We rent equipment to warehouses, and at seasonal peaks they need order picking to grow within a day. We want a self-driving picking rack. It brings six open bins to pickers standing on both sides, then moves on by itself. Aisles are tight, so it must travel lengthwise, sideways and diagonally, and turn on the spot.

Rented racks are overloaded, bumped and returned dirty. Our depot staff must be able to replace flat batteries and worn wheels without tools, and to move the driving equipment to our other carts. Customers' staff must be able to steer the rack by hand and stop it. It shares the floor with people on every side. This is a premium product: a lost rental day costs us more than a better part.

| Item | Target or limit |
|---|---|
| Volume | 500 a year |
| Load on the driving equipment, rack included, evenly spread | 400 kg |
| Speed, level floor | 0.8 m/s |
| Ramp, any heading: drive, and stay parked without power | 6 % |
| Braking distance, full load, level floor | 250 mm |
| Running time; recharge | 11 h; 12 h at most |
| Length × width × height | 1,400 × 950 × 1,400 mm at most |
| Mass, empty | 90 kg at most |
| Each bin | at least 15 litres |
| Floor | indoor, dry (IP20), up to 4 mm out of flat under one wheel |
| Our carts' base (given) | underside 160 mm above the floor; plates with four 9 mm holes on 80 × 60 mm |
| Our charging dock (given) | two floor contacts 132 mm apart, 12 mm high, 24 V, 7 A; the loaded rack must drive over them |
| Safety | ISO 3691-4; safety functions to ISO 13849, PL d |

The designer's answer:

**What four wheels must carry and push**

The driving equipment comes out at 22.7 kg, so the gross mass is 423 kg, or 423 × 9.81 / 4 = 1,037 N a wheel. A 6 % ramp asks for 423 × 9.81 × 0.06 = 249 N. Stopping from 0.8 m/s in 250 mm takes 1.28 m/s², or 541 N.

**Drive units at the corners, under a fixed 160 mm**

One flat robot that drives under the rack would need a clear tunnel, and every cart would have to suit it. Four self-contained units, bolted where castors would sit, move to other carts on the given hole pattern. I choose those, 940 mm apart lengthwise and 636 mm across.

Steered drive wheels would roll more smoothly. But a 100 mm wheel with 16 mm of travel leaves only 44 mm below the cart's base, and a steering bearing and its motor would have to share that with the structure. Mecanum wheels need no steering. Each has eight free rollers at 45°, and the four wheel speeds set the direction. The price is small, hard-worked rollers.

**A motor inside each wheel**

A motor beside the wheel would take a battery's place, so a frameless 40 × 12 mm motor sits in the hub. It gives 0.13 N m rated and 0.27 N m peak. One planetary stage with a 14-tooth sun and an 82-tooth ring gives 5.9:1, or 0.76 N m before losses. The ramp needs 249 / 4 × 0.05 = 3.1 N m. Two stages in one ring give (1 + 82/14)² − 1 = 46:1. At 85 % efficiency that is 5.1 N m rated and 10.6 N m peak.

Diagonally only two wheels push, with 2√2 × 5 / 0.05 = 283 N rated. That covers the ramp but leaves 34 N for rolling resistance, so long diagonal climbs draw on the peak.

A spring-applied 0.25 N m brake on the motor shaft holds 11.5 N m at the wheel, or 650 N on the worst heading. Shaft and ring are alloy steel, the planets sintered steel, and the drum aluminium. The drum runs on two deep-groove bearings and one four-point bearing, all 35 × 47 × 7.

**Rollers with no room to grow**

A 22 mm roller clears the 54 mm drum by 39 − 11 − 27 = 1 mm. The tread can therefore only thicken inward, over a slim 12.6 mm steel core. It is TPU, 4.7 mm thick at the middle and 1.5 mm at the ends. A hardened 7 mm sleeve from lug to lug takes the bending. One needle bearing, rated 3 kN, carries the full 1,037 N when the load sits at a roller's end.

**One stroke for suspension and docking**

A vertical slide would need guides beside the wheel. A welded swing arm uses the length instead: its pivot is 100 mm ahead of the wheel and its strut 74 mm behind. The strut sees 1,037 × 100 / 174 = 596 N. A 33 N/mm spring with 1.5 mm of preload gives 16.6 of its 26 mm, which is 9.5 mm at the wheel. That leaves 5.4 mm for the floor.

The contacts must pass under the rack and then meet its charging pins. Pins on a moving arm would hang exposed under the belly, so the whole rack lowers instead, at the cost of four lifts. A gearmotor turns a Tr12×2 screw through 24:48 gears and gives about 850 N against 596 N. The lead angle of 3.3° is well below the friction angle of 8.5°, so the screw holds without a brake. Fully lowered, the arms meet ribs in the frame. The pins then stop 10 mm above the floor at any load and are pressed 2 mm by the contacts.

**A rack that twists its end rails**

The bins stand on two levels of shelves that slope 15° toward the pickers. Posts rise from the end rails, so every hard stop twists those rails. Open channels would be lighter, but a closed 75 × 40 × 2 tube is several hundred times stiffer in torsion. The side rails are 2 mm sheet, folded into a trough for mounting screws and cables.

**Energy stays beside each motor**

A central battery would send up to four times 25 A through the rack. Each unit instead has two cassettes of 14.4 V and 9.6 Ah, so the links carry only data, stop and wake lines, charging and a small auxiliary supply. Eight cassettes hold 8 × 138.2 = 1,106 Wh, which allows 100 W on average over 11 h. One unit's pins feed all four chargers: 4 × 1.55 = 6.2 A.

**Seeing all four sides**

Two laser scanners on diagonal corners each look along two sides. A two-channel monitor in the hand pendant compares both scans with a field that follows speed and direction. It feeds the same two stop lines as the stop button. When a line falls, the motors brake; 0.8 s later the drive supply is cut and the holding brakes close. If the motors fail to brake, the rack rolls 0.64 m in that time, and 0.15 m more while the holding brakes stop it. With about 0.2 m for the scanners' response and some tolerance, the field must reach beyond 1 m. The nose has 44 mm of height for a scanner. Compact units fit there, but they are not type-approved safety scanners. Approved ones must replace them and check the field themselves, since their approval doesn't cover a monitor that judges their scans; it may only choose their fields and pass on their stop signals. Being taller and made for 24 V, they need a new place and a supply, which have to be worked out.

**How 500 racks a year are made**

That is 2,000 unit frames, enough for die casting in A380 with 1° of draft; only seats, holes, threads and the mounting face are machined. Shell parts are moulded in PC-ABS; their walls have about 0.6° of draft or more, and mostly 3° where cavity and core shut along an edge. The 16,000 roller cores are turned and overmoulded. Plates and rack sheet are laser-cut and bent, which needs no dedicated tool. Motors, brakes, bearings, scanners, cameras and the computer are bought.

**Leads, assembly and depot work**

Link, lift and sensor leads cross the wheel on a sheet guard. Every lead from the drive board is plugged into it while the board lies open; cover, hood, guard and wheel follow. The rack is welded and painted before the units are bolted on, then come links, shelves and pendant. Its long cut edges are brushed by hand before welding.

With the rack jacked up by about 80 mm, a wheel drops out of two slots when its leaf latches are pulled, and its plug parts with it. Battery cassettes pull out to the rear.

**Check against the brief**

- Load, 400 kg: to be tested. Spring, lift and needle bearings carry an even load by calculation, but roller life at 1,037 N is unproven; the thin tread ends are the weak spot.
- Speed: 0.8 m/s needs 7,030 rpm. The motor is wound to give 7,050 at 12 V, which is a nearly empty battery; on a fuller one the controller holds the speed. Wound for 14.4 V, it would give only about 7,050 × 12 / 14.4 = 5,875 rpm at 12 V, or 0.67 m/s. The price is a fifth more current. Met by calculation lengthwise and sideways, but with so little to spare that it must be tested. Missed diagonally: only two wheels drive, and 7,030 rpm gives 0.8 / √2 = 0.57 m/s. Is that enough for the buyer?
- Ramp: parking met, 650 N against 249 N. Driving met straight, 4 × 5 / 0.05 = 400 N rated, which leaves 151 N for rolling resistance; long diagonal climbs to be tested.
- Braking: met, 4 × 10 / 0.05 = 800 N at peak against 541 N lengthwise and sideways; diagonally 566 N, from a lower speed.
- Running time: to be tested against the 100 W budget.
- Recharge: met with the rack switched off, 19.2 Ah / 2 A = 9.6 h, about 10 h with the final taper. With the computer running it takes longer, which is to be tested.
- Size: met, 1,233 × 822 × 1,240 mm over noses and flanks.
- Mass: met, 79 to 85 kg estimated.
- Bins: met, about 18.5 litres.
- Floor: met, 5.4 mm of travel left against 4 mm. Sharp steps taken sideways are hard on 22 mm rollers. IP20 is to be tested, because the belly is open round each wheel.
- Cart base: met, with M8 threads on 80 × 60 mm; nothing stands above the mounting face. The 160 mm holds unloaded, and full load lowers it by 9.5 mm.
- Dock: charging met, with 6.2 A drawn; driving over it missed, except with an even load on even floor. There the laden pins pass 16 mm above the floor. That clears the contacts by only 4 mm, which an uneven load or a dip can use up. The lift must first raise the rack 4 mm more, which takes 4 × 174 / 100 = 7 mm more stroke at the strut. The frame lacks that height, so spring and collar must become shorter; whether the spring then keeps its travel must be checked.
- Tool-free exchange: met for batteries, missed for wheels. They unlatch by hand, but the rack must first be jacked up. A foot-operated lift that locks under the base rails must hold it; does the buyer count that as tool-free? Wheels come in two hands, and a swap would send the rack off its heading among people. Plug and socket are therefore keyed to the hand by a groove and a rib: a wrong wheel stops 6 mm too low and doesn't latch. The rib withstands a hand, not the loaded rack: half a wheel's load, 1,037 / 2 = 519 N on under 3 mm² of plastic, would crush it and press the wheel home. Both latches must therefore have snapped in before the rack is lowered. A whole unit on the wrong corner does the same harm, and nothing blocks it. So wheels, units and the carts' corners need labels, R or L, which aren't in the model yet. Two corners share each letter, and a unit swapped between them would face the other way and drive backwards, so units and corners must also be numbered 1 to 4. The depot makes a slow trial run after every move.
- Safety: missed. The scanners lack type approval, and the monitor and whole stop chain must be validated before the rack runs among people.
- Steering and stopping by hand: the pendant has a joystick and a stop button, but it is the only button and hangs at one end. Unless pickers on both sides are shown to reach it in time, each side needs its own in the same two lines.
- Rental use: open. An overload ends on the frames' ribs, but noses and battery cassettes, with walls of 2 to 2.5 mm, stand out beyond the rack and take bumps first. They need a bumper, or a bump test that proves them without one. Dirt in rollers and latches is to be tested too.
- Volume: met by the chosen processes. Price: not costed.

**Open points, not yet in the model that follows**

- Holding up its release: scanners, lift stroke, reach of the stop button, bumps.
- Due before the first wheel change: the depot's lift, the labels.

design.py (build123d, millimetres) builds the pieces and their assembly, and ends with product, the parts list, where each made piece names the folder of its shop programs. Its other words: bodies: what moves as one, the first standing still; joins: how the copies of a body hold; joints: a tree, each at 0 in the pose drawn; stops: copies that meet at the end of a range; loops: pins that close a linkage; couples: gears, screws, belts and cables; rolls: how it runs on the floor; springs: their two ends; cables: drawn only; order: each copy with the way it comes from, and how far; show: about six seconds of the product at work; along: threaded on before the wire is fixed; carries: the load of its use; yearly: how many are made in a year; spec: the ratings, loads, sizes and flows of such a product; drives: what moves each axis; tools: tool points with their payload. Part 1 of 4:

FILE: design.py
"""Four mecanum wheel modules that drive a two-sided picking rack."""

from functools import cache
from math import acos, atan2, cos, degrees, radians, sin, sqrt, tan

from build123d import *


# ---------------------------------------------------------------- rack
RACK_L, RACK_W, RACK_TOP = 1000, 720, 1240
RACK_T, SHELF_T = 2, 1.5
MOUNT_Z, RAIL_TOP, LIP_Z = 160, 255, 177
RAIL_FOOT, RAIL_FLANGE = 84, 25
RAIL_SLOT_X, RAIL_SLOT_Z, RAIL_SLOT_PITCH = (-492, -22, 22, 492), (215, 240), 22
RAIL_ROW_X, RAIL_ROW_Z = (-470, 0, 470), 190
END_RAIL_L, END_RAIL_W, END_RAIL_H, END_RAIL_R = 715.4, 40, 75, 4  # a closed tube takes the posts' moments to the side rails
END_RAIL_MID, END_HOLE_Z, END_HOLES = LIP_Z + END_RAIL_H / 2, 242, 5
KEY_HOLE_D = 14  # lets a mounting screw and its key through
CABLE_SLOT_X, CABLE_SLOT = -157, (24, 52, 6)  # in the side rail's foot behind each module
POST_Y, POST_W, POST_DEPTH, POST_FOOT = 317, 38, 14, 195
POST_H = RACK_TOP - POST_FOOT
UPRIGHT_W, UPRIGHT_DEPTH, UPRIGHT_SEAM = 89, 16, 1
HOLE_D, HOLE_PITCH = 5.5, 22.2
INNER_ROW, OUTER_ROW, INNER_COUNT, OUTER_COUNT = 29, 70, 39, 40
FIX_ROWS, FIX_FROM_END, FIX_D = (16, 78), (8, 27, 46), 4
TOP_RAIL_L, TOP_RAIL_H, TOP_RAIL_FLANGE, TOP_HOLES_Y = 676, 56, 18, 221
TOP_BEAM_Y, TOP_BEAM_Z, TOP_BEAM_H, TOP_BEAM_W = 315, 1217, 34, 25
SLOPE = 15
POST_MID = POST_FOOT + POST_H / 2
SHELF_Z = (POST_MID + 8 * HOLE_PITCH, POST_MID - 9 * HOLE_PITCH)
POST_HOLE_Z = SHELF_Z[0] - (POST_Y - INNER_ROW) * tan(radians(SLOPE))
BRACKET_SPAN = (POST_Y - INNER_ROW) / cos(radians(SLOPE))
BRACKET_STEP = (OUTER_ROW - INNER_ROW) / cos(radians(SLOPE))
BRACKET_H, BRACKET_END = 33, 10
BRACKET_BOLTS = (0, BRACKET_STEP, BRACKET_SPAN)
SHELF_L, SHELF_BACK, SHELF_FRONT, SHELF_LIP = 976, -14, 320, 40
SHELF_BEAM_L, SHELF_BEAM_H, SHELF_BEAM_W = 940, 22, 24
REAR_BEAM_Y = 58  # under the bins' upper edges
BIN_L, BIN_W, BIN_H, BIN_RIM, BIN_WALL, BIN_RIB_X = 420, 230, 218, 27, 2.5, 68
BIN_GATE_D, BIN_GATE_Z, BIN_SPOT_Z = 16, 1, 2.4  # a dimple lifts the gate off the shelf, and a drill's point takes the sprue's stub away
BIN_DOWN_SLOPE, PAINT = 161, 0.06  # a bin lies on the shelf's paint; one that slides is stopped by the lip
BINS = ((0, -1, 263), (1, -1, 263), (1, -1, -198), (0, 1, -226), (0, 1, 240), (1, 1, 240))  # level, side, x
ADAPTER_L, ADAPTER_W, ADAPTER_T = 100, 75, 4  # inside the base rail

# ---------------------------------------------------------------- module: x toward the nose, origin on the floor under the wheel
WHEELBASE, TRACK = 940, 636
BODY_L, BODY_W, NOSE_CUT, REAR_CUT = 293, 186, 28, 10
NOSE, SIDE = BODY_L / 2, BODY_W / 2
BELLY, DECK, WALL = 30, 131, 2.5
DRAFT, CAST_DRAFT = 0.6, 1
SHUT_OFF = 3  # the lean of an edge along which cavity and core meet
INSIDE_R = WALL / 2  # where a moulding's walls meet inside
PACK_Z, PACK_FRONT, PACK_CAP = 81.5, 42.5, -124.4
PANEL_H, PACK_H, CAP_H, PACK_WALL = 81, 89, 99, 2
PACK_R = PACK_WALL / 2  # where the case's walls meet
LID_Y, PACK_Y, SHOULDER_Y, TONGUE_Y = 47.6, 49.5, 89.3, 29
BARB_X, BARB_H, BARB_BACK = -112, 1.3, 35
LEAF_Y, LEAF_L, LEAF_SLIT = (58, 77), 19, 1.5  # the catch's leaf in the tray's floor, 25 N/mm
GRIP_X, GRIP_H, GRIP_FLOOR = (-144, -129), 64, 73
GRIP_RIBS, GRIP_RIB_PITCH, GRIP_RIB_Y = 6, 7, (35, 48)
FLANK_NOTCH_X, FLANK_NOTCH_Z = (-25, 10), 38
SKID_Y = (48.6, 84)
SEAM, SEAM_NOSE, SEAM_LIGHT, SEAM_KNEE = 0.2, 43, 52, (84, 112)
COVER_REAR, COVER_FOOT = PACK_CAP - 0.4, SEAM_NOSE - 1
BAY_FRONT, BULKHEAD_X, SOCKET_Y, BATTERY_LEAD_X = 44.5, 45.6, 56, 57
BULKHEAD_R = 0.8
BAY_FOOT, BAY_TOP = PACK_Z - PANEL_H / 2 - 0.3, PACK_Z + PANEL_H / 2 + 0.3
LIGHT_Z, LIGHT_L, LIGHT_H, PINHOLE_Z, PINHOLE_D = 44, 30, 6, 60, 2.5
HOOD_REAR, HOOD_FRONT, HOOD_W, HOOD_TOP = -143.5, -100.3, 84, 151
HOOD_SCREWS = ((-133.5, -6.5), (-133.5, 6.5))  # in its top, under the base rail
CENTRE_W = 2 * LID_Y - 0.6
GATE_GAP = 0.8  # between the hood and the cover's tongue, which bears the gate
CHARGE_PINS, CHARGE_BOSS_Z = ((104, -66), (104, 66)), 34
COVER_BOSSES = ((62, 80), (62, -80), (106, -80))
M8_HOLES = tuple((x, y) for x in (16, -64) for y in (-30, 30))
LINK_SOCKETS, LINK_Z, LINK_BODY, LINK_OUTLET = (-13, 13), 55.5, (18, 12), (0, 16, -17)  # the two ports in the rear wall

# Die-cast frame
FOOT_T, FRAME_WALL, FRAME_W = 4, 3.2, 94
FRAME_FOOT = BELLY + WALL + FOOT_T
FRAME_REAR, FRAME_STEP, FRAME_FRONT = -104, 53, 111
SHOULDER_Z, ROOF_Z = DECK - WALL, 100
BOSS_REAR, BOSS_FRONT, BOSS_W = -99.5, 49.5, 85
TOWER_REAR, TOWER_W, TOWER_TOP, TOWER_BOSS_H = -140.5, 74, 148, 10
FACE_STOCK, EAR_T, M8_DEPTH, ROOF_BOSS_H, THRUST_BEARING = 0.5, 6, 15, 8, (8, 22, 7)
EARS = ((-120, -42.5), (-120, 42.5), (66, -52.5), (66, 52.5))
FOOT_SCREWS = ((-109.5, -42.5), (-109.5, 42.5))
ROOF_SCREWS = ((66, -24), (66, 24), (100, -24), (100, -8))
SIDE_HOLE, WALL_HOLE_Y, WALL_HOLE_Z, WALL_HOLE_D = (80, 84), (-18, 4), 113, 18  # wide enough for the leads' plugs
PLATE_HOLE, PLATE_HOLE_D = (67, 59), 12
GUARD_Z, GUARD_W, GUARD_KNEE, GUARD_TIP, GUARD_SCREW_Y, GUARD_THREAD = 123, 64, 20, (46, 102), 28, 10
RESISTOR_AT, RESISTOR_PAD = (76, 64), 1.8
RESISTOR_BODY, RESISTOR_FOOT, RESISTOR_HOLES = (14, 27.3, 14.8), (28, 2.6), ((9.9, -9.15), (-9.9, 9.15))  # the usual 25 W aluminium housing

# Swing arm and strut
PIVOT_X, PIVOT_Z, PIVOT_D = 100, 65, 8
CHEEK_Y, CHEEK_T, TUBE_END = 34.5, 5, 42
STRUT_X, TRUNNION_Z, TRUNNION_D, STROKE = -74, 45, 6, 26
CHEEK_TOP, STOP_RIB_T, BUFFER_GIVE = 82, 6.5, 1.5  # lift and suspension share one stroke and what the buffer gives; then the cheeks meet two ribs of the frame
LATCH_T, LATCH_TAB_Z, LATCH_FLARE, LATCH_SCREWS, SOCKET_SCREW = 0.5, 24, 1.1, ((-4.5, 75), (4.5, 75)), (29, 72.5)
PLUG_X, PLUG_Z, PLUG_T, PLUG_PEG, SOCKET_TOP = (12, 42), (44, 58), 8, (13.7, 6, 2.5), 66
TORQUE_SLOT, SLOT_RELIEF_D = 12.06, 3
SLEEVE_D, SEAT_D, SEAT_Z, SEAT_T, NUT_D, NUT_L = 24, 44, 109, 4, 18, 18
COLLAR_D, COLLAR_Z, SPRING_Z, BUFFER_T, GUIDE_D = 42, 40, 50, 6, 30
YOKE_R, YOKE_ANGLE = CHEEK_Y - 1, 25
BUFFER_BORE, BUFFER_D = SLEEVE_D, GUIDE_D + 0.5
SPRING_D, SPRING_WIRE, SPRING_COILS, SPRING_FREE = 41.5, 4.8, 3.25, 60.5  # 33 N/mm, ends closed and ground: the full load takes 17 of the 26 mm
SCREW_D, SCREW_LEAD, GEAR_SEAT_D, GEAR_SEAT_FLAT = 12, 2, 9.5, 4.1
LIFT_MODULE, GEAR_TEETH, PINION_TEETH, GEAR_W = 1, 48, 24, 5
GEAR_Z, THRUST_Z = SEAT_Z + SEAT_T + STROKE, 148
LIFT_MOTOR_X = STRUT_X - LIFT_MODULE * (GEAR_TEETH + PINION_TEETH) / 2
PLATE_T, MOTOR_PLATE_Z, MOTOR_PLATE_Y, MOTOR_SCREW_Y = 2, 135, 25, 8.5
SENSOR_ANGLE, SENSOR_Z, SENSOR_GAP, SENSOR_LEG_R = 28, SEAT_Z + SEAT_T / 2, 0.5, 24
SENSOR_D, SENSOR_PITCH, SENSOR_L = 5, 0.5, 18
FOOT_BUSH_D, TUBE_BORE, CUT_PLAY = 8, 10, 0.3
TRUNNION_HEAD = (10, 2)

# Wheel: z along its axis
WHEEL_R, ROLLERS, ROLLER_R, ROLLER_ANGLE = 50, 8, 11, 45
ROLLER_PITCH_R = WHEEL_R - ROLLER_R
TREAD_HALF, TREAD_END_R, CORE_HALF, CORE_D, CORE_BORE = 24, 7.8, 25, 12.6, 8.6
CORE_KEY_Z, CORE_KEY_D, ROLLER_WASHER = (12, 14), 11.2, (7.2, 13, 0.8)
RACE_D, NEEDLE_D, NEEDLE_L = 7, 11, 9  # HK0709
ROLLER_PIN_D, ROLLER_PIN_L, LUG_IN, LUG_OUT, LUG_ROOT, LUG_KNEE, LUG_R, LUG_TIP = 5, 60, 26, 31, 32.8, 36, 48.4, 4.7
DISC_R, DISC_IN, DISC_OUT, HUB_OUT, HUB_D, LIP_D = 43, 23.5, 28.5, 33.7, 54, 43
DRUM_D, DRUM_HALF, DRUM_BORE, FLANGE_D, FLANGE_IN, FLANGE_BEVEL, SPIGOT_D, HUB_SCREW_R = 54, 25.5, 45, 67, 18.5, 1, 51, 30.5
BEAD_D, BEAD_H, CLOCK_PIN, CLOCK_ANGLE = (68.8, 71.6), 0.7, (3, 8), 45
RING_SEAT_D, RING_PLAY, RING_PIN, RING_PIN_Z, RING_KEYWAY = 47.2, 0.03, (3, 10), 21, (3.05, 1.2)
HUB_BEARING = (35, 47, 7)  # two 6807-2RS, and a four-point bearing of that size which holds the gear axle square
HUB_BEARING_Z = (-DRUM_HALF - HUB_BEARING[2], 1.5, DRUM_HALF)
AXLE_FLANGE_D, AXLE_FACE, STUB_D, STUB_FLATS, PIP_D, PIP_H = 39, 34.3, 26, 12, 6, 1
STUB_END = CHEEK_Y + CHEEK_T
CAN_D, CAN_END, CAN_FLOOR, CAN_SCREW_R = 44, 0.2, -22, 14
KEY_W, KEY_R, KEY_Z, KEY_PLAY = 2, 18.8, (-17, 1), 0.06  # DIN 6885, 2 x 2 x 18; it stands out of the can, so that the end shield finds it before the press begins
LEAD_X, LEAD_HOLE, BRAKE_LEAD_D, BRAKE_PLUG_D, BRAKE_PLUG_TIP = 14, (12.5, 7), 2, 3.5, -5
STATOR_D, STATOR_BORE, STACK, WINDING = 40, 22.6, (-18, -6), 3.4
ENCODER_D, ENCODER_Z, POCKET_D = 19.6, -30.3, 20
REAR_BEARING_Z, FRONT_BEARING_Z, FRONT_BEARING, SHIELD_FACE = -24.5, -5.7, (8, 14, 4), 8.9
BRAKE_D, BRAKE_L, BRAKE_HUB_D, BRAKE_HUB_Z = 32, 10, 9.8, (FRONT_BEARING_Z + FRONT_BEARING[2], 2.3)
GEAR_MODULE, SUN_TEETH, PLANET_TEETH, PLANETS, PLANET_W, PLANET_PIN_D = 0.5, 14, 34, 3, 6, 4
SUN_SHIFT, PILOT_BUSH, PILOT_END = 0.5, (2, 3.5, 7), 21  # planets and ring are shifted inward as far as the suns outward
RING_TEETH = SUN_TEETH + 2 * PLANET_TEETH
PLANET_R = GEAR_MODULE * (SUN_TEETH + PLANET_TEETH) / 2
STAGE_Z, CARRIER_Z, CARRIER_T, CARRIER_D = (9.2, 18.9), 15.5, 3, 35
CARRIER_H, GEAR_BUSH_D = STAGE_Z[1] + PLANET_W - CARRIER_Z, 6
STAGE_RATIO = RING_TEETH / SUN_TEETH
BACKLASH, PLAY, BUSH_PLAY = 0.05, 0.04, 0.06  # the bushes are sized with a mandrel after pressing
SHIELD_FIT, BUSH_FIT, DOWEL_FIT, BEARING_FIT, SHAFT_FIT = 0.08, 0.03, 0.02, 0.015, 0.005  # interference on the diameter
SINTER_FIT = 0.008  # lighter for the m6 pins in the sun carrier, whose hardened sinter cracks before it yields
SLIP_FIT = 0.02  # play of an outer ring that goes in with its shaft; retaining compound holds it
HUB_FIT = 0.035  # the hub bearings' outer rings turn under the load: in aluminium they stay tight to 65 K above the shop's temperature
HUB_JOURNAL_D, REAR_JOURNAL_D, FRONT_JOURNAL_D = HUB_BEARING[0] + SHAFT_FIT, 6 + SHAFT_FIT, FRONT_BEARING[0] + SHAFT_FIT
GEAR_JOURNAL_D = HUB_BEARING[0] + 0.02  # ground, always tight: this fit alone keeps the gear axle in a wheel that is clicked out

# Nose, scanner, camera and computer pod
BOARD_X, BOARD_Y, BOARD_Z, BOARD_TAB, BOARD_CUT = (57, 141), (-66, 27), ROOF_Z + 8, (76, 38), 8
BOARD_HOLES = ((61.5, -61.5), (61.5, 9.5), (131, -46), (131, 9.5))
# Where the leads meet the drive board's sockets
BOARD_SOCKETS = {"right battery": (73, -62), "wheel": (96, -62), "charge": (114.5, -62), "left battery": (67.5, 34), "right link": (83.6, WALL_HOLE_Y[0]), "left link": (83.6, WALL_HOLE_Y[1]),
                 "wheel signals": (133, -6), "lights": (127, -59), "computer": (61, -51), "scanner": (125, 23.5), "lift": (102.5, 17.2), "lift encoder": (113, 23.5), "home": (102.5, 23.8),
                 "resistor": (94, 20.5)}
SCANNER, SCANNER_D = (104, 58), 60
SCANNER_STEP, SCANNER_STEP_ANGLES = 10, (-23, 125)  # the cover's corner is sunk round the scanner
SCANNER_SCREWS = ((104, 79), (84, 53), (124, 53))
TOP_PLATE_Z, TOP_PLATE_T, TOP_PLATE_REAR = 146.5, 2.5, -118
PLATE_POSTS = tuple((x, y) for x in (36, -90) for y in (-50, 50))
CAMERA_X, CAMERA_Z, CAMERA_SIZE, CAMERA_SCREW_Y = 117, 68, (124, 29, 26), 47.5  # RealSense D455: 2 x M4, 95 apart
CAMERA_VENTS, CAMERA_VENT_PITCH, CAMERA_VENT_L = 4, 17, 13
USB_Y, USB_PLUG, USB_WINDOW = -39, (12, 7, 14), (-54, -31, 46, 57)  # the window passes either plug of the lead, 16 x 8 at most
WINDOW_W, WINDOW_TOP, WINDOW_R = 126.6, 93, 15
MAIN_W = 269
POD_X, POD_Y, POD_FOOT = (-130, 62), (SIDE - MAIN_W, -SIDE - 0.4), 34  # beside the main module
HUMP_X, HUMP_Y = (-110, 30), (-150, -97)
CHASSIS_X, CHASSIS_Y = (-90, 20), (-140, -103)
POD_SCREWS = ((-75, -126), (5, -126))
COMPUTER_X, COMPUTER_Z, COMPUTER_HOLES = -35, 86, (86, 58)
WIDE_CAMERA, POD_PORT, POD_PORT_W = (-148, 112), (52.5, 107), 10

# Pendant: y along it, z to its front. It hangs behind the far upright
PENDANT_SIDE = ((23, 0, 5), (32.5, 135, 300), (29, 221, 5))
PENDANT_HALF_T, HORN_TOP, STICK_Y, STICK_WELL = 21, 240, 160, 9
PENDANT_SCREWS = tuple((side * x, y) for x, y in ((15.5, 36), (19.5, 105)) for side in (-1, 1))
HEAD_SCREWS = ((-18.5, 204), (18.5, 204))  # from the back, beside the stop switch
STOP_KEY, STOP_FLUTES, SIDE_LUG_Y = (1.6, 18), 12, 118
PENDANT_BOARD_Y, PENDANT_BOARD_W, PENDANT_BOARD_Z = (40, 98), 36, -9.5
MONITOR_W, MONITOR_TOP = 30, 128  # the board's tongue between the shells' bosses, which carries the field monitor
PENDANT_BOARD_HOLES = tuple((x, y) for x in (-14, 14) for y in (48, 94))
PENDANT_SOCKETS = {"cable": (0, 43.5), "stop": (-8, 86), "joystick": (8, 86), "keys": (0, 94)}
HOLDER_H, HOLDER_SCREW_Y = 135, (75, 75 + 2 * HOLE_PITCH)
HOLDER_BACK = -PENDANT_HALF_T - 7
COIL_R, COIL_Z, COIL_TURNS = 20, (400, 800), 19  # the pendant's cord, 2.4 m of it
CLIP_H, CLIP_SPACING, CROSS_Z, RISER_Y, RISER_CLIP_Z = 4.3, 300, 200, INNER_ROW + COIL_R, 318  # cable clips

ON_FLOOR = (Align.CENTER, Align.CENTER, Align.MIN)
HANGING = (Align.CENTER, Align.CENTER, Align.MAX)
SIDE_VIEW = Plane((0, 0, 0), x_dir=(1, 0, 0), z_dir=(0, -1, 0))


# ================================================================ sketches and solids that many pieces use
def lean(height, angle=DRAFT):
    return height * tan(radians(angle))


def outline(corners, inset=0.0):
    """A closed wire through corners (x, y) or (x, y, radius), moved inward by inset."""
    points = [Vector(c[0], c[1]) for c in corners]
    sense = 1 if sum(a.cross(b).Z for a, b in zip(points, points[1:] + points[:1])) > 0 else -1
    ends, edges = [], []
    for k, (point, corner) in enumerate(zip(points, corners)):
        come, go = (point - points[k - 1]).normalized(), (points[(k + 1) % len(points)] - point).normalized()
        turn = atan2(come.cross(go).Z, come.dot(go))
        point = point + Vector(-come.Y - go.Y, come.X + go.X) * (sense * inset / (1 + cos(turn)))
        if len(corner) > 2 and corner[2]:
            radius = max(corner[2] - inset * (sense if turn > 0 else -sense), 0.3)
            reach = radius * tan(abs(turn) / 2)
            ends.append((point - come * reach, point + go * reach))
            edges.append(Edge.make_tangent_arc(ends[-1][0], come, ends[-1][1]))
        else:
            ends.append((point, point))
            edges.append(None)
    lines = [Edge.make_line(a[1], b[0]) if (a[1] - b[0]).length > 1e-6 else None for a, b in zip(ends, ends[1:] + ends[:1])]
    return Wire([edge for pair in zip(edges, lines) for edge in pair if edge])


def shape(corners, inset=0.0):
    face = Face(outline(corners, inset))
    return face if face.normal_at().Z > 0 else -face


def rect(x0, x1, y0, y1, radius=0):
    return [(x0, y0, radius), (x1, y0, radius), (x1, y1, radius), (x0, y1, radius)]


def both_sides(half):
    """Corners on one side of the x axis, and their mirror images."""
    return [*half, *((c[0], -c[1], *c[2:]) for c in reversed(half))]


def tapered(corners, *levels, plane=Plane.XY):
    """A solid through one outline at levels (height, inset)."""
    return Solid.make_loft([outline(corners, inset).moved(plane.location * Pos(0, 0, z)) for z, inset in levels], ruled=True)


def drafted(corners, z0, z1, angle=DRAFT, inset=0.0, plane=Plane.XY):
    """An outline drawn from z0 to z1, narrowing by the angle."""
    return tapered(corners, (z0, inset), (z1, inset + lean(abs(z1 - z0), angle)), plane=plane)


def prism(corners, z0, z1, plane=Plane.XY):
    return Solid.extrude(shape(corners).moved(plane.location * Pos(0, 0, z0)), plane.z_dir * (z1 - z0))


def peg(x, y, d, z0, z1, angle=0, plane=Plane.XY):
    """A round boss or hole, d across at z0, narrowing toward z1 by the angle."""
    base = Plane(plane.from_local_coords((x, y, z0)), z_dir=plane.z_dir * (1 if z1 > z0 else -1))
    height = abs(z1 - z0)
    return Solid.make_cone(d / 2, d / 2 - lean(height, angle), height, base) if angle else Solid.make_cylinder(d / 2, height, base)


def turned(*profile):
    """A solid about z, from corners (diameter, z)."""
    return Solid.revolve(shape([(c[0] / 2, *c[1:]) for c in profile]).moved(SIDE_VIEW.location), 360, Axis.Z)


def folded(path, t):
    """The section of a sheet whose outside follows the path, with its metal on the left; inside radius one thickness."""
    points = [Vector(*p) for p in path]
    ways = [(b - a).normalized() for a, b in zip(points, points[1:])]
    outer, inner = [], []
    for point, come, go in zip(points, ways[:1] + ways, ways + ways[-1:]):
        across = point + Vector(-come.Y - go.Y, come.X + go.X) * (t / (1 + come.dot(go)))
        turn = come.cross(go).Z
        radii = (0, 0) if abs(turn) < 1e-6 else (2 * t, t) if turn > 0 else (t, 2 * t)
        outer.append((point.X, point.Y, radii[0]))
        inner.append((across.X, across.Y, radii[1]))
    return outer + inner[::-1]


def channel(height, flange, t=RACK_T):
    """A C section, its web on x = 0 and its flanges toward +x."""
    return folded([(flange, height / 2), (0, height / 2), (0, -height / 2), (flange, -height / 2)], t)


def toothed(module, teeth, addendum=1.0, dedendum=1.25, backlash=BACKLASH, shift=0.0):
    """The face of a 20 degree involute gear with a tooth on +x."""
    pitch = module * teeth / 2
    base, tip, root = pitch * cos(radians(20)), pitch + (addendum + shift) * module, pitch - (dedendum - shift) * module
    involute = lambda r: degrees(tan(acos(base / r)) - acos(base / r)) if r > base else 0
    half = lambda r: 90 / teeth + degrees((lean(shift * module, 20) - backlash / 2) / pitch) + involute(pitch) - involute(r)
    at = lambda r, a: Vector(r * cos(radians(a)), r * sin(radians(a)))
    start, edges = max(base, root), []
    for a in (360 * k / teeth for k in range(teeth)):
        for side in (-1, 1):
            edges.append(Edge.make_three_point_arc(*(at(r, a + side * half(r)) for r in (start, (start + tip) / 2, tip))))
            if root < base:
                edges.append(Edge.make_line(at(root, a + side * half(root)), at(base, a + side * half(base))))
        edges.append(Edge.make_three_point_arc(at(tip, a - half(tip)), at(tip, a), at(tip, a + half(tip))))
        edges.append(Edge.make_three_point_arc(at(root, a + half(root)), at(root, a + 180 / teeth), at(root, a + 360 / teeth - half(root))))
    face = Face(Wire(edges))
    return face if face.normal_at().Z > 0 else -face


def around(radius, count, start=0):
    return [(radius * cos(radians(start + 360 * k / count)), radius * sin(radians(start + 360 * k / count))) for k in range(count)]


def blended(solid, radius, axis=Axis.Z, end=-1):
    """With the edges of its highest end along the axis rounded, or with end 0 those of its lowest."""
    return solid.fillet(radius, solid.edges().group_by(axis)[end])


def edges_at(solid, x=None, y=None, z=None, within=0.5):
    """The edges that lie wholly at these coordinates."""
    return [edge for edge in solid.edges() if all(at is None or abs(v - at) < within for t in (0, 0.5, 1) for at, v in zip((x, y, z), edge @ t))]


def cut(*solids):
    add(list(solids), mode=Mode.SUBTRACT)


# ================================================================ rack: a welded frame with bolted shelves
# Its pieces are too long for the tumbler: their cut edges are brushed round by hand before welding
RAIL_MODULE_Y = (RACK_W - TRACK) / 2
RAIL_KEY_HOLES = [(end * (WHEELBASE / 2 + x), RAIL_MODULE_Y + y) for end in (-1, 1) for x, y in M8_HOLES if y < 0]
END_KEY_HOLES = [((RACK_L - WHEELBASE) / 2 - x, side * (TRACK / 2 + y)) for side in (-1, 1) for x, y in M8_HOLES if x > 0]
END_HOLE_Y = [2 * HOLE_PITCH * (k - END_HOLES // 2) for k in range(END_HOLES)]
CABLE_SLOT_PLAN = rect(-CABLE_SLOT[0] / 2, CABLE_SLOT[0] / 2, -CABLE_SLOT[1] / 2, CABLE_SLOT[1] / 2, CABLE_SLOT[2])


def make_side_rail():
    """Its foot is a trough that takes the modules' screws and the link cables."""
    with BuildPart() as rail:
        add(prism(folded([(RAIL_FLANGE, RAIL_TOP), (0, RAIL_TOP), (0, MOUNT_Z), (RAIL_FOOT, MOUNT_Z), (RAIL_FOOT, LIP_Z)], RACK_T), -RACK_L / 2, RACK_L / 2, Plane.YZ))
        with BuildSketch(SIDE_VIEW):
            with Locations([(x, z) for x in RAIL_SLOT_X for z in RAIL_SLOT_Z]):
                SlotOverall(9, 5, rotation=90)
            with Locations([(x + k * RAIL_SLOT_PITCH, RAIL_ROW_Z) for x in RAIL_ROW_X for k in (-1, 0, 1)]):
                SlotOverall(9, 5)
        extrude(amount=-RACK_T, mode=Mode.SUBTRACT)
        for end in (-1, 1):
            cut(*(peg(end * (WHEELBASE / 2 + x), RAIL_MODULE_Y + y, 9, MOUNT_Z, MOUNT_Z + RACK_T) for x, y in M8_HOLES))
            cut(prism(CABLE_SLOT_PLAN, MOUNT_Z, MOUNT_Z + RACK_T).moved(Pos(end * (WHEELBASE / 2 + CABLE_SLOT_X), RAIL_MODULE_Y)))
        cut(*(peg(x, y, KEY_HOLE_D, RAIL_TOP - RACK_T, RAIL_TOP) for x, y in RAIL_KEY_HOLES))
    return rail.part


def make_end_rail():
    """It lies on the side rails' lips and butts against their webs."""
    with BuildPart() as rail:
        with BuildSketch(SIDE_VIEW), Locations((END_RAIL_W / 2, 0)):
            RectangleRounded(END_RAIL_W, END_RAIL_H, END_RAIL_R)
            RectangleRounded(END_RAIL_W - 2 * RACK_T, END_RAIL_H - 2 * RACK_T, END_RAIL_R - RACK_T, mode=Mode.SUBTRACT)
        extrude(amount=END_RAIL_L / 2, both=True)
        cut(*(peg(x, y, KEY_HOLE_D, -END_RAIL_H / 2, END_RAIL_H / 2) for x, y in END_KEY_HOLES))
        cut(*(peg(y, END_HOLE_Z - END_RAIL_MID, HOLE_D, END_RAIL_W - RACK_T, END_RAIL_W, plane=Plane.YZ) for y in END_HOLE_Y))
    return rail.part


def make_post():
    with BuildPart() as post:
        add(prism(channel(POST_W, POST_DEPTH), POST_FOOT, RACK_TOP))
        with BuildSketch(Plane.YZ):
            with Locations([(0, POST_HOLE_Z + k * HOLE_PITCH) for k in (*range(-19, 15), 16)]):
                Circle(HOLE_D / 2)
        extrude(amount=RACK_T, mode=Mode.SUBTRACT)
    return post.part


def make_upright():
    """Half of the wide upright; turned over, it is the other half."""
    edge = UPRIGHT_SEAM + UPRIGHT_W
    with BuildPart() as upright:
        add(prism(folded([(UPRIGHT_DEPTH, edge), (0, edge), (0, UPRIGHT_SEAM)], RACK_T), -POST_H / 2, POST_H / 2))
        with BuildSketch(Plane.YZ):
            for row, count in ((INNER_ROW, INNER_COUNT), (OUTER_ROW, OUTER_COUNT)):
                with Locations((row, 0)), GridLocations(0, HOLE_PITCH, 1, count):
                    Circle(HOLE_D / 2)
            with Locations([(y, end * (POST_H / 2 - z)) for y in FIX_ROWS for z in FIX_FROM_END for end in (-1, 1)]):
                Circle(FIX_D / 2)
        extrude(amount=RACK_T, mode=Mode.SUBTRACT)
    return upright.part


def make_top_rail():
    with BuildPart() as rail:
        add(prism(channel(TOP_RAIL_H, TOP_RAIL_FLANGE), -TOP_RAIL_L / 2, TOP_RAIL_L / 2, SIDE_VIEW))
        with BuildSketch(Plane.YZ):
            with Locations([(side * TOP_HOLES_Y + y, z) for side in (-1, 1) for y, z in ((-13, 4), (13, 4), (0, 17))]):
                Circle(HOLE_D / 2)
        extrude(amount=RACK_T, mode=Mode.SUBTRACT)
    return rail.part


def make_top_beam():
    half = RACK_L / 2 - RACK_T
    with BuildPart() as beam:
        add(prism(channel(TOP_BEAM_H, TOP_BEAM_W - 7), -half, half, Plane.YZ))
    return beam.part


def make_bracket():
    """Its holes lie alike from both ends, so one piece serves left and right."""
    half = BRACKET_SPAN / 2
    with BuildPart() as bracket:
        add(prism(channel(BRACKET_H, RAIL_FLANGE), -half - BRACKET_END, half + BRACKET_END, SIDE_VIEW))
        with BuildSketch(Plane.YZ):
            with Locations([(end * (half - step), 0) for end in (-1, 1) for step in (0, BRACKET_STEP)]):
                Circle(HOLE_D / 2)
        extrude(amount=RACK_T, mode=Mode.SUBTRACT)
    return bracket.part


def make_shelf():
    """y runs down the slope, and z = 0 is the face that lies on the brackets."""
    path = [(SHELF_BACK, -18), (SHELF_BACK, 0), (SHELF_FRONT, 0), (SHELF_FRONT, SHELF_LIP), (SHELF_FRONT - 10, SHELF_LIP)]
    with BuildPart() as shelf:
        add(prism(folded(path, SHELF_T), -SHELF_L / 2, SHELF_L / 2, Plane.YZ))
    return shelf.part


def make_shelf_beam():
    with BuildPart() as beam:
        add(prism(channel(SHELF_BEAM_H, SHELF_BEAM_W - 10, SHELF_T), -SHELF_BEAM_L / 2, SHELF_BEAM_L / 2, Plane.YZ))
    return beam.part


def make_adapter():
    middle = sum(x for x, _ in M8_HOLES) / len(M8_HOLES)
    with BuildPart() as adapter:
        add(prism(rect(middle - ADAPTER_L / 2, middle + ADAPTER_L / 2, -ADAPTER_W / 2, ADAPTER_W / 2, 4), 0, ADAPTER_T))
        cut(*(peg(x, y, 9, 0, ADAPTER_T) for x, y in M8_HOLES))
    return adapter.part


BIN_PLAN = rect(-BIN_L / 2, BIN_L / 2, -BIN_W / 2, BIN_W / 2, 8)
BIN_STEP, BIN_TAPER = 3.5, 2


def bin_room(wall):
    """The bin's body less a wall: it steps out under the rim, so that empty bins nest."""
    ledge = BIN_H - BIN_RIM + wall
    body = tapered(BIN_PLAN, (wall, wall + BIN_STEP + lean(ledge - wall, BIN_TAPER)), (ledge, wall + BIN_STEP)).fuse(drafted(BIN_PLAN, BIN_H, ledge, inset=wall))
    return body.cut(peg(0, 0, BIN_GATE_D + wall, wall, 1.2 * wall + BIN_GATE_Z, 60))


def bin_moulding():
    with BuildPart() as box:
        add(bin_room(0))
        for x in (-BIN_RIB_X, BIN_RIB_X):
            reach = BIN_W / 2 - 1
            add(Solid.make_loft([outline(rect(x - w, x + w, -y, y)).moved(Pos(0, 0, z)) for w, y, z in ((0.6, reach - 7.5, 4), (2.3, reach, BIN_H - BIN_RIM + 1))], ruled=True))
        cut(bin_room(BIN_WALL))
    return box.part


def make_bin():
    with BuildPart() as box:
        add(bin_moulding())
        cut(turned((0, 0), (2 * lean(BIN_SPOT_Z, 59), 0), (0, BIN_SPOT_Z)))
    return box.part


# ================================================================ the module's shell
def body_plan(rear):
    return both_sides([(rear, -SIDE, 0), (NOSE - NOSE_CUT, -SIDE, 8), (NOSE, NOSE_CUT - SIDE, 8)])


def below_seam(rise, bay):
    """All that lies under the seam between tray and cover. bay: the height of the edge along the batteries."""
    front, end = BAY_FRONT - lean(abs(bay - PACK_Z), SHUT_OFF), COVER_REAR + lean(SHOULDER_Z - COVER_FOOT)
    rear = [(end + lean(SHOULDER_Z - bay, SHUT_OFF), bay), (end, SHOULDER_Z), (-300, SHOULDER_Z)] if bay > PACK_Z else [(-300, bay)]
    side = [(-300, -50), (300, -50), (300, SEAM_LIGHT + rise), (SEAM_KNEE[1], SEAM_LIGHT + rise), (SEAM_KNEE[0], PACK_Z + rise), (BAY_FRONT, PACK_Z + rise), (front, bay), *rear]
    dip = [(-54, SEAM_NOSE + rise), (54, SEAM_NOSE + rise), (62, SEAM_LIGHT + 3 + rise), (-62, SEAM_LIGHT + 3 + rise)]
    return prism(side, -300, 300, SIDE_VIEW).cut(prism(dip, NOSE - 20, 310, Plane.YZ))


def less_bulkheads(room, root, mouth):
    """A room less the walls ahead of the batteries, which blend into its floor and sides. root: the height of their feet; mouth: that of the room's open end."""
    room = room.cut(*(drafted(rect(BULKHEAD_X - 1.1, BULKHEAD_X + 1.1, side * LID_Y, side * (SIDE + 2)), root, mouth, 0.55) for side in (-1, 1)))
    along_faces = [edge for edge in edges_at(room, x=BULKHEAD_X, within=1.2) if abs(edge.center().X - BULKHEAD_X) > 0.1 and abs(edge.center().Y) > SOCKET_Y and abs(edge.center().Z - mouth) > 1]
    return room.fillet(BULKHEAD_R, along_faces)


def socket_notches(way):
    """The bulkheads of tray and cover grip the batteries' sockets between them."""
    return [drafted(rect(BULKHEAD_X - 3, BULKHEAD_X + 3, side * SOCKET_Y - 5.1, side * SOCKET_Y + 5.1), PACK_Z, PACK_Z + way * 7) for side in (-1, 1)]


def skids(root, tip):
    """Ribs on which the batteries slide."""
    way = 1 if tip > root else -1
    return [drafted(rect(PACK_CAP + 2, BULKHEAD_X, side * y - 0.8, side * y + 0.8), root, tip + way * lean(max(y - PACK_Y, 0))) for y in SKID_Y for side in (-1, 1)]


def light_place(side):
    """On the tray's corner face, z pointing out."""
    middle = Pos(NOSE - NOSE_CUT / 2, side * (SIDE - NOSE_CUT / 2), PACK_Z)
    return middle * Rot(0, 0, side * 45) * Rot(0, DRAFT, 0) * Pos(0, 0, LIGHT_Z - PACK_Z) * Plane.YZ.location


def light_window(side, z0, z1):
    return drafted(rect(-LIGHT_L / 2, LIGHT_L / 2, -LIGHT_H / 2, LIGHT_H / 2, 2.9), z1, z0, inset=0.05 - lean(z1)).moved(light_place(side))


def tray_body(wall, rear):
    knee = BELLY + 6.5 + wall / 2
    return tapered(body_plan(rear), (BELLY + wall, 5.5 + wall / 2), (knee, wall + lean(PACK_Z - knee)), (PACK_Z + wall, wall - lean(wall)))


def tray_room():
    return blended(tray_body(WALL, -290), INSIDE_R, end=0)


def flank_notches():
    (rear, front), top = FLANK_NOTCH_X, BAY_FOOT + 1
    section = [(rear - 1, top), (rear, FLANK_NOTCH_Z, 1), (front, FLANK_NOTCH_Z, 1), (front + 1, top)]
    return [prism(section, side * (SIDE - 5), side * (SIDE + 2), SIDE_VIEW) for side in (-1, 1)]


def make_tray():
    floor, skid, catch = BELLY + WALL, PACK_Z - PACK_H / 2, BARB_X - 3.1
    with BuildPart() as tray:
        add(tray_body(0, PACK_CAP - 10))
        cut(less_bulkheads(tray_room(), floor - 0.5, PACK_Z + WALL), *socket_notches(-1))
        cut(prism([(-200, 0), (PACK_CAP + 0.7, 0), (PACK_CAP + 0.1, 45), (-200, 45)], -100, 100, SIDE_VIEW), prism(rect(-200, 0, -100, 100), 44, 100))
        add(below_seam(-SEAM, BAY_FOOT), mode=Mode.INTERSECT)
        add(prism(rect(-NOSE, PACK_CAP + 3, -CENTRE_W / 2, CENTRE_W / 2), BELLY, floor))
        add(drafted(rect(-NOSE, -NOSE + WALL, -CENTRE_W / 2, CENTRE_W / 2), floor, skid))
        fillet(edges_at(tray.part, x=WALL - NOSE, z=floor), INSIDE_R)
        add(skids(floor - 0.5, skid))
        # the batteries' catches, each on a leaf of the floor
        add([drafted(rect(catch - 0.8, catch + 0.8, side * LEAF_Y[0], side * LEAF_Y[1]), floor - 0.5, skid) for side in (-1, 1)])
        cut(*(prism(rect(-NOSE, catch + LEAF_L, side * y, side * (y + LEAF_SLIT), 0.7), BELLY, floor) for side in (-1, 1) for y in (LEAF_Y[0] - LEAF_SLIT, LEAF_Y[1])))
        add([peg(x, y, 8, floor - 0.5, FRAME_FOOT, 2) for x, y in EARS if x > 0])
        add([peg(x, y, 12.6, floor - 0.5, CHARGE_BOSS_Z, 1) for x, y in CHARGE_PINS])
        cut(prism(rect(-53, 53, -45.5, 45.5, 6), BELLY, floor), peg(STRUT_X, 0, 9, BELLY, floor), *flank_notches())
        cut(*(peg(x, y, 8.5, BELLY, floor) for x, y in FOOT_SCREWS), *(peg(x, y, 8, BELLY, floor) for x, y in COVER_BOSSES))  # for screw heads and driver
        cut(*(peg(x, y, 4.5, BELLY, 40) for x, y in EARS), *(peg(x, y, 6.2, BELLY, 40) for x, y in CHARGE_PINS))
        cut(*(light_window(side, -3.2, 1) for side in (-1, 1)))
    return tray.part


def cover_body(wall, rear):
    return drafted(body_plan(rear), COVER_FOOT, DECK - wall, inset=wall)


def cover_room():
    return blended(cover_body(WALL, -200), INSIDE_R)


def camera_window():
    foot, top = (WINDOW_W / 2 + lean(CAMERA_Z - z, SHUT_OFF) for z in (35, WINDOW_TOP))
    return prism([(-foot, 35), (foot, 35), (top, WINDOW_TOP, WINDOW_R), (-top, WINDOW_TOP, WINDOW_R)], NOSE - 8, 300, Plane.YZ)


def pod_port(y0, y1):
    """The cables' way between the main module's nose and its pod."""
    return drafted(rect(POD_PORT[0] - POD_PORT_W / 2, POD_PORT[0] + POD_PORT_W / 2, POD_PORT[1] - 16, POD_PORT[1] + 16, 3.9), -y0, -y1, inset=-lean(abs(y0 + SIDE)), plane=SIDE_VIEW)

def cover_moulding(room):
    with BuildPart() as cover:
        add(cover_body(0, COVER_REAR))
        fillet(cover.edges().group_by(Axis.Z)[-1].filter_by(lambda edge: edge.center().X > PACK_CAP + 2), 2)
        cut(less_bulkheads(room, SHOULDER_Z + 0.5, COVER_FOOT), below_seam(SEAM, BAY_TOP), *socket_notches(1))
        add(prism(rect(HOOD_REAR + WALL + GATE_GAP, PACK_CAP + 3, -CENTRE_W / 2, CENTRE_W / 2), SHOULDER_Z, DECK))
        add(skids(SHOULDER_Z + 0.5, PACK_Z + PACK_H / 2 + 0.2))
        add([peg(x, y, 7, SHOULDER_Z + 0.5, ROOF_Z + PLATE_T, DRAFT) for x, y in COVER_BOSSES])
        cut(*(peg(x, y, 2.95, ROOF_Z, ROOF_Z + 16, DRAFT) for x, y in COVER_BOSSES))
        opening = both_sides([(-200, -36), (BOSS_REAR - 0.4, -36), (BOSS_REAR - 0.4, -BOSS_W / 2 - 0.4, 4), (BOSS_FRONT + 0.4, -BOSS_W / 2 - 0.4, 4)])
        cut(prism(opening, SHOULDER_Z, DECK))
    return cover.part


def scanner_step(wall):
    """The sunk corner, and with a wall what it takes from the room under it."""
    first, last = SCANNER_STEP_ANGLES
    rim = [around(90, 1, angle)[0] for angle in (first, (first + last) / 2, last)]
    return drafted([(0, 0), *rim], DECK + 1, DECK - SCANNER_STEP - wall, 3, inset=-wall).moved(Pos(*SCANNER))


def main_cover_room():
    step = scanner_step(WALL)
    room = cover_room().cut(step)
    along_walls = [edge for edge in edges_at(room, z=SHOULDER_Z - SCANNER_STEP) if (edge.center() - Vector(*SCANNER, edge.center().Z)).length > SCANNER_D / 2]
    return room.fillet(INSIDE_R, along_walls)


def scanner_cover_moulding():
    with BuildPart() as cover:
        add(cover_moulding(main_cover_room()))
        cut(scanner_step(0), peg(*SCANNER, SCANNER_D + 1.2, DECK, DECK - SCANNER_STEP - WALL, DRAFT))
        add([peg(x, y, 6.4, DECK - 0.5, TOP_PLATE_Z, DRAFT) for x, y in PLATE_POSTS])
        cut(*(peg(x, y, 2.4, TOP_PLATE_Z, TOP_PLATE_Z - 9, DRAFT) for x, y in PLATE_POSTS))
    return cover.part


def main_cover_moulding():
    with BuildPart() as cover:
        add(scanner_cover_moulding())
        cut(camera_window(), pod_port(-SIDE - 1, -SIDE + 4))
    return cover.part


PINHOLES = [light_place(side) * Pos(0, PINHOLE_Z - LIGHT_Z) for side in (-1, 1)]


def drilled_cover(moulding):
    """With the small hole above each light."""
    with BuildPart() as cover:
        add(moulding)
        cut(*(peg(0, 0, PINHOLE_D, -WALL - 1, 1).moved(place) for place in PINHOLES))
    return cover.part


def make_support_cover():
    return drilled_cover(cover_moulding(cover_room()))


def make_main_cover():
    return drilled_cover(main_cover_moulding())


def make_scanner_cover():
    """For the support module across the rack from the main one. Its deck is."""
    return drilled_cover(scanner_cover_moulding())


def hood_body(wall):
    radius = wall + 2 if wall else 3
    section = [(-HOOD_W / 2, DECK - 30), (HOOD_W / 2, DECK - 30), (HOOD_W / 2, HOOD_TOP, radius), (-HOOD_W / 2, HOOD_TOP, radius)]
    body = drafted(section, HOOD_FRONT, HOOD_REAR + wall, inset=wall, plane=Plane.YZ)
    return blended(body, INSIDE_R, Axis.X, 0) if wall else body


def below_hood():
    return prism([(-200, 0), (0, 0), (0, DECK + 1.5), (HOOD_FRONT, DECK + 0.45), (HOOD_REAR + WALL, DECK), (-200, DECK)], -100, 100, SIDE_VIEW)


HOOD_SCREW_Z = HOOD_TOP - lean(HOOD_FRONT - HOOD_SCREWS[0][0]) - 0.05


def hood_holes(z):
    """For the countersunk screws."""
    sunk = turned((0, z), (6.9, z), (6.9, HOOD_SCREW_Z), (3.4, HOOD_SCREW_Z - 1.75), (3.4, HOOD_TOP - 4), (0, HOOD_TOP - 4))
    return [sunk.moved(Pos(x, y)) for x, y in HOOD_SCREWS]


def link_outline(margin):
    half_w, half_h = (size / 2 + margin for size in LINK_BODY)
    return rect(-half_w, half_w, -half_h, half_h, max(1 + margin, 0.5))


def make_hood():
    """Its foot stands between the frame and the tray's lip."""
    inside = HOOD_REAR + WALL
    with BuildPart() as hood:
        add(hood_body(0))
        cut(hood_body(WALL), below_hood())
        add(prism(rect(-CENTRE_W / 2, CENTRE_W / 2, BELLY + WALL + 0.4, DECK, 1), HOOD_REAR, inside, Plane.YZ))
        add(drafted(rect(-11, 11, TOWER_TOP - lean(3), HOOD_TOP - 1), inside - 0.5, HOOD_SCREWS[0][0] + 4.5, plane=Plane.YZ))  # the pad that the screws clamp
        # the two link ports, and the line across the rear wall
        cut(*(prism(link_outline(0.5), HOOD_REAR, inside, Plane.YZ).moved(Pos(0, y, LINK_Z)) for y in LINK_SOCKETS))
        cut(prism(rect(-25, 25, 102, 104, 0.5), HOOD_REAR, HOOD_REAR + 0.8, Plane.YZ))
        cut(*hood_holes(HOOD_TOP + 1))
    return hood.part


def pack_blocks(wall):
    """The battery case's body, panel and cap, less a wall. z is the module's y, and the case is alike above and below, so it fits either flank."""
    start, inset, radius, corner = PACK_Y - wall, wall - lean(wall), 3 + wall / 2, REAR_CUT + wall * sqrt(2)
    body = drafted(rect(PACK_CAP - 10, PACK_FRONT, -PACK_H / 2, PACK_H / 2, radius), start, SHOULDER_Y - wall, inset=inset)
    panel = drafted(rect(PACK_CAP - 6, PACK_FRONT - 0.6, -PANEL_H / 2, PANEL_H / 2, radius), SHOULDER_Y - 4, SIDE - wall, inset=wall)
    cap = drafted(rect(-NOSE, PACK_CAP, -CAP_H / 2, CAP_H / 2, radius), start, SIDE - wall, inset=inset)
    return body, panel, cap.cut(prism([(-NOSE - 5, SIDE - corner - 5), (-NOSE + corner + 5, SIDE + 5), (-NOSE - 5, SIDE + 5)], -60, 60, SIDE_VIEW))


def pack_grip(rear, wall):
    """A fingertip hooks on its rear wall."""
    return drafted(rect(rear, GRIP_X[1], -GRIP_H / 2, GRIP_H / 2, 6), SIDE, GRIP_FLOOR - wall, 1, inset=-wall)


def pack_skin():
    body, panel, cap = pack_blocks(0)
    skin = body.fuse(panel, cap).cut(blended(pack_grip(GRIP_X[0], 0), PACK_R, end=0))
    skin = skin.fillet(PACK_R, [edge for side in (-1, 1) for edge in edges_at(skin, x=PACK_CAP, y=side * PACK_H / 2)])
    return skin.fillet(PACK_R / 2, edges_at(skin, y=PANEL_H / 2, z=SHOULDER_Y, within=0.1))  # all that the cover's edge leaves room for


def pack_room():
    body, panel, cap = pack_blocks(PACK_WALL)
    cap = cap.fillet(PACK_R, [edge for edge in cap.edges() if edge.bounding_box().min.Z > GRIP_FLOOR])
    whole, grip = blended(body, PACK_R).fuse(blended(panel, PACK_R), cap), pack_grip(-NOSE - 10, PACK_WALL)
    room = whole.cut(grip)
    return room.fillet(PACK_R, new_edges(whole, grip, combined=room))


def tongue_grooves(out):
    """Between the ribs on the tongue's back."""
    plan = lambda k: rect(k * GRIP_RIB_PITCH - 2, k * GRIP_RIB_PITCH + 2, *GRIP_RIB_Y, 1)
    return [drafted(plan(k - (GRIP_RIBS - 1) / 2), -NOSE - out, -NOSE + 0.7, 1, -lean(out, 1), Plane.YZ) for k in range(GRIP_RIBS)]


def plug_notch():
    return drafted(rect(PACK_FRONT - 5, PACK_FRONT + 2, -7.85, 7.85), PACK_Y - 1, SOCKET_Y + 5.2, SHUT_OFF)


def make_battery_case():
    foot = -0.4 - (BARB_H + 0.1) / tan(radians(BARB_BACK))
    with BuildPart() as case:
        add(pack_skin())
        for side in (-1, 1):
            ridge = lambda z: outline([(BARB_X + x, side * (PACK_H / 2 - lean(z - PACK_Y) + y)) for x, y in ((foot, -0.1), (4, -0.1), (0.4, BARB_H), (-0.4, BARB_H))]).moved(Pos(0, 0, z))
            add(Solid.make_loft([ridge(PACK_Y), ridge(78)], ruled=True))
        cut(pack_room(), plug_notch())
        # the tongue that laps over the hood
        tongue = [(-PANEL_H / 2, PACK_Y), (-PANEL_H / 2 + 0.3, TONGUE_Y, 6), (PANEL_H / 2 - 0.3, TONGUE_Y, 6), (PANEL_H / 2, PACK_Y)]
        add(prism(tongue, -NOSE, -NOSE + 3, Plane.YZ) & drafted(rect(-NOSE, -NOSE + PACK_WALL, -60, 60), PACK_Y, TONGUE_Y))
        cut(*tongue_grooves(1))
    return case.part


def make_battery_lid():
    plan = both_sides([(-NOSE + PACK_WALL + 0.3, -CAP_H / 2, 1), (PACK_CAP, -CAP_H / 2, 3), (PACK_CAP, -PACK_H / 2, 0), (PACK_FRONT, -PACK_H / 2, 3)])
    inner = PACK_H / 2 - PACK_WALL - 0.15
    with BuildPart() as lid:
        add(prism(plan, LID_Y, PACK_Y))
        add([drafted(rect(PACK_CAP + 4, PACK_FRONT - 8, side * (inner - 1.2), side * inner), PACK_Y - 0.5, PACK_Y + 2.5, 2) for side in (-1, 1)])
        add([drafted(rect(x, x + 1.2, side * 12, side * 34), PACK_Y - 0.5, PACK_Y + 2.5, 2) for side in (-1, 1) for x in (-NOSE + PACK_WALL + 0.4, PACK_FRONT - PACK_WALL - 1.35)])
    return lid.part


def make_light_bar():
    lens = rect(-LIGHT_L / 2, LIGHT_L / 2, -LIGHT_H / 2, LIGHT_H / 2, 2.9)
    with BuildPart() as bar:
        add(drafted(lens, -WALL, 0.4, 2, inset=0.12))
        fillet(bar.edges().group_by(Axis.Z)[-1], 0.8)
        add(prism(rect(-LIGHT_L / 2 - 1.2, LIGHT_L / 2 + 1.2, -4.4, 4.4, 2), -WALL - 1.2, -WALL))
    return bar.part


BEZEL_PLAN = rect(-WINDOW_W / 2, WINDOW_W / 2, SEAM_NOSE + 1, WINDOW_TOP, WINDOW_R + 1)
BEZEL_FRONT = NOSE - 5.5


def bezel_body(wall):
    return drafted(BEZEL_PLAN, BEZEL_FRONT, CAMERA_X - PLATE_T + wall, 1, inset=wall - PLATE_T, plane=Plane.YZ)


def bezel_room():
    return blended(bezel_body(PLATE_T), PLATE_T / 2, Axis.X, 0)


def make_camera_bezel():
    with BuildPart() as bezel:
        add(bezel_body(0))
        cut(bezel_room())
        cut(*(peg(side * CAMERA_SCREW_Y, CAMERA_Z, 4.5, CAMERA_X - 3, CAMERA_X, plane=Plane.YZ) for side in (-1, 1)))
        cut(prism(rect(*USB_WINDOW, 2), CAMERA_X - 3, CAMERA_X, Plane.YZ))
    return bezel.part


def top_plate(inner_edge, pod_screws=()):
    slot = BOSS_W / 2 + 0.5
    plan = [(TOP_PLATE_REAR, -slot, 0), (BOSS_FRONT + 0.5, -slot, 4), (BOSS_FRONT + 0.5, slot, 4), (TOP_PLATE_REAR, slot, 0), (TOP_PLATE_REAR, SIDE, 4),
            (NOSE - NOSE_CUT + 6, SIDE, 14), (NOSE, SIDE - NOSE_CUT + 6, 14), (NOSE, NOSE_CUT - SIDE, 8), (NOSE - NOSE_CUT, -SIDE, 8), *inner_edge]
    with BuildPart() as plate:
        add(prism(plan, 0, TOP_PLATE_T))
        cut(*(peg(x, y, 3.4, 0, TOP_PLATE_T) for x, y in PLATE_POSTS), *(peg(x, y, 4.5, 0, TOP_PLATE_T) for x, y in pod_screws))
    return plate.part


def make_top_plate():
    return top_plate([(HUMP_X[1], -SIDE, 6), (HUMP_X[1], HUMP_Y[0], 10), (TOP_PLATE_REAR, HUMP_Y[0], 10)], POD_SCREWS)


def make_scanner_plate():
    """Roofs the second scanner.."""
    return top_plate([(TOP_PLATE_REAR, -SIDE, 4)])


POD_PLAN = [(POD_X[0], POD_Y[0], 14), (POD_X[1], POD_Y[0], 14), (POD_X[1], POD_Y[1], 4), (POD_X[0], POD_Y[1], 4)]


def pod_body(wall):
    body = blended(drafted(POD_PLAN, POD_FOOT, DECK - wall, inset=wall), 0.8 if wall else 1.8)
    hump = drafted(rect(*HUMP_X, *HUMP_Y, 10), DECK - 4, TOP_PLATE_Z - wall, 1, inset=wall + 0.4)
    if wall:
        return body.fuse(blended(hump, INSIDE_R))
    body = body.fuse(hump)
    return body.fillet(1, edges_at(body, y=HUMP_Y[0] + 0.4, z=DECK))  # the blend runs on all round the hump's foot


def wide_camera_hole(x1):
    return peg(*WIDE_CAMERA, 14.1 + 2 * lean(x1 - POD_X[1]), x1, POD_X[1] - 4.5, DRAFT, Plane.YZ)


def make_pod_shell():
    with BuildPart() as pod:
        add(pod_body(0))
        cut(pod_body(WALL), wide_camera_hole(POD_X[1] + 1), pod_port(-SIDE + 1, -SIDE - 5))
        cut(*(peg(x, y, 4.5, TOP_PLATE_Z - WALL, TOP_PLATE_Z) for x, y in POD_SCREWS))
        cut(*(prism(rect(x - 1.5, x + 1.5, -169, -154, 1.4), SHOULDER_Z, DECK) for x in range(-80, 11, 9)))  # air outlet
    return pod.part


def make_pod_floor():
    with BuildPart() as floor:
        add(prism(POD_PLAN, 0, PLATE_T))
        cut(*(peg(x, y, 4.5, 0, PLATE_T) for x, y in POD_SCREWS))
        cut(*(prism(rect(x - 2, x + 2, -168, -144, 1.9), 0, PLATE_T) for x in range(-80, 11, 9)))  # air inlet
    return floor.part


COMPUTER_SCREWS = [(COMPUTER_X + a * COMPUTER_HOLES[0] / 2, COMPUTER_Z + b * COMPUTER_HOLES[1] / 2) for a in (-1, 1) for b in (-1, 1)]


def make_pod_chassis():
    top = TOP_PLATE_Z - WALL
    with BuildPart() as chassis:
        add(prism(folded([(CHASSIS_Y[0], POD_FOOT), (CHASSIS_Y[1], POD_FOOT), (CHASSIS_Y[1], top), (CHASSIS_Y[0], top)], PLATE_T), *CHASSIS_X, Plane.YZ))
        cut(*(peg(x, y, 5.4, POD_FOOT, top) for x, y in POD_SCREWS))
        cut(*(peg(x, z, 4.2, -CHASSIS_Y[1], PLATE_T - CHASSIS_Y[1], plane=SIDE_VIEW) for x, z in COMPUTER_SCREWS))
    return chassis.part


def make_nose_plate():
    """Carries the drive board, the cover and, on two modules, a scanner.."""
    plan = [(55, -86, 3), (68, -86, 2), (68, -66, 3), (100, -66, 3), (100, -86, 2), (111, -86, 2), (111, -60, 3), (137, -52, 3), (137, -36, 2), (111, -36, 2), (111, 2, 2),
            (137, 2, 2), (137, 58, 10), (111, 86, 6), (55, 86, 3)]
    with BuildPart() as plate:
        add(prism(plan, 0, PLATE_T))
        for holes, d in ((ROOF_SCREWS, 4.5), (BOARD_HOLES, 4.2), (COVER_BOSSES, 3.9), (SCANNER_SCREWS, 3.4), ([PLATE_HOLE], PLATE_HOLE_D)):
            cut(*(peg(x, y, d, 0, PLATE_T) for x, y in holes))
    return plate.part


def make_camera_bracket():
    face, top = CAMERA_X - PLATE_T, ROOF_Z + 2 * PLATE_T
    with BuildPart() as bracket:
        add(prism(folded([(face, CAMERA_Z), (face, top), (94, top)], PLATE_T), 0, 32, SIDE_VIEW))
        add(prism(rect(-CAMERA_SCREW_Y - 7, CAMERA_SCREW_Y + 7, CAMERA_Z - 10, CAMERA_Z + 10, 5), face - PLATE_T, face, Plane.YZ))
        cut(*(peg(side * CAMERA_SCREW_Y, CAMERA_Z, 4.5, face - PLATE_T, face, plane=Plane.YZ) for side in (-1, 1)))
        cut(peg(0, CAMERA_Z, 6, face - PLATE_T, face, plane=Plane.YZ))  # clears the bezel's gate
        cut(*(peg(x, y, 4.5, top - PLATE_T, top) for x, y in ROOF_SCREWS[2:]))
    return bracket.part


DRIVE_BOARD_PLAN = [(BOARD_X[0], BOARD_Y[0], 2), (BOARD_X[1] - BOARD_CUT, BOARD_Y[0], 2), (BOARD_X[1], BOARD_Y[0] + BOARD_CUT, 2), (BOARD_X[1], BOARD_Y[1], 2),
                    (BOARD_TAB[0], BOARD_Y[1], 2), (*BOARD_TAB, 2), (BOARD_X[0], BOARD_TAB[1], 2)]


MICRO_FIT_PEG_D, MICRO_FIT_PEGS = 3, ((1.1, -2.35), (1.1, 2.35))  # of an eight-way Micro-Fit socket whose mouth faces -x


def make_drive_board():
    with BuildPart() as board:
        add(prism(DRIVE_BOARD_PLAN, 0, 1.6))
        cut(*(peg(x, y, 3.2, 0, 1.6) for x, y in BOARD_HOLES))
        for x, y in (BOARD_SOCKETS["right link"], BOARD_SOCKETS["left link"]):
            cut(*(peg(x + along, y + across, MICRO_FIT_PEG_D, 0, 1.6) for along, across in MICRO_FIT_PEGS))
    return board.part
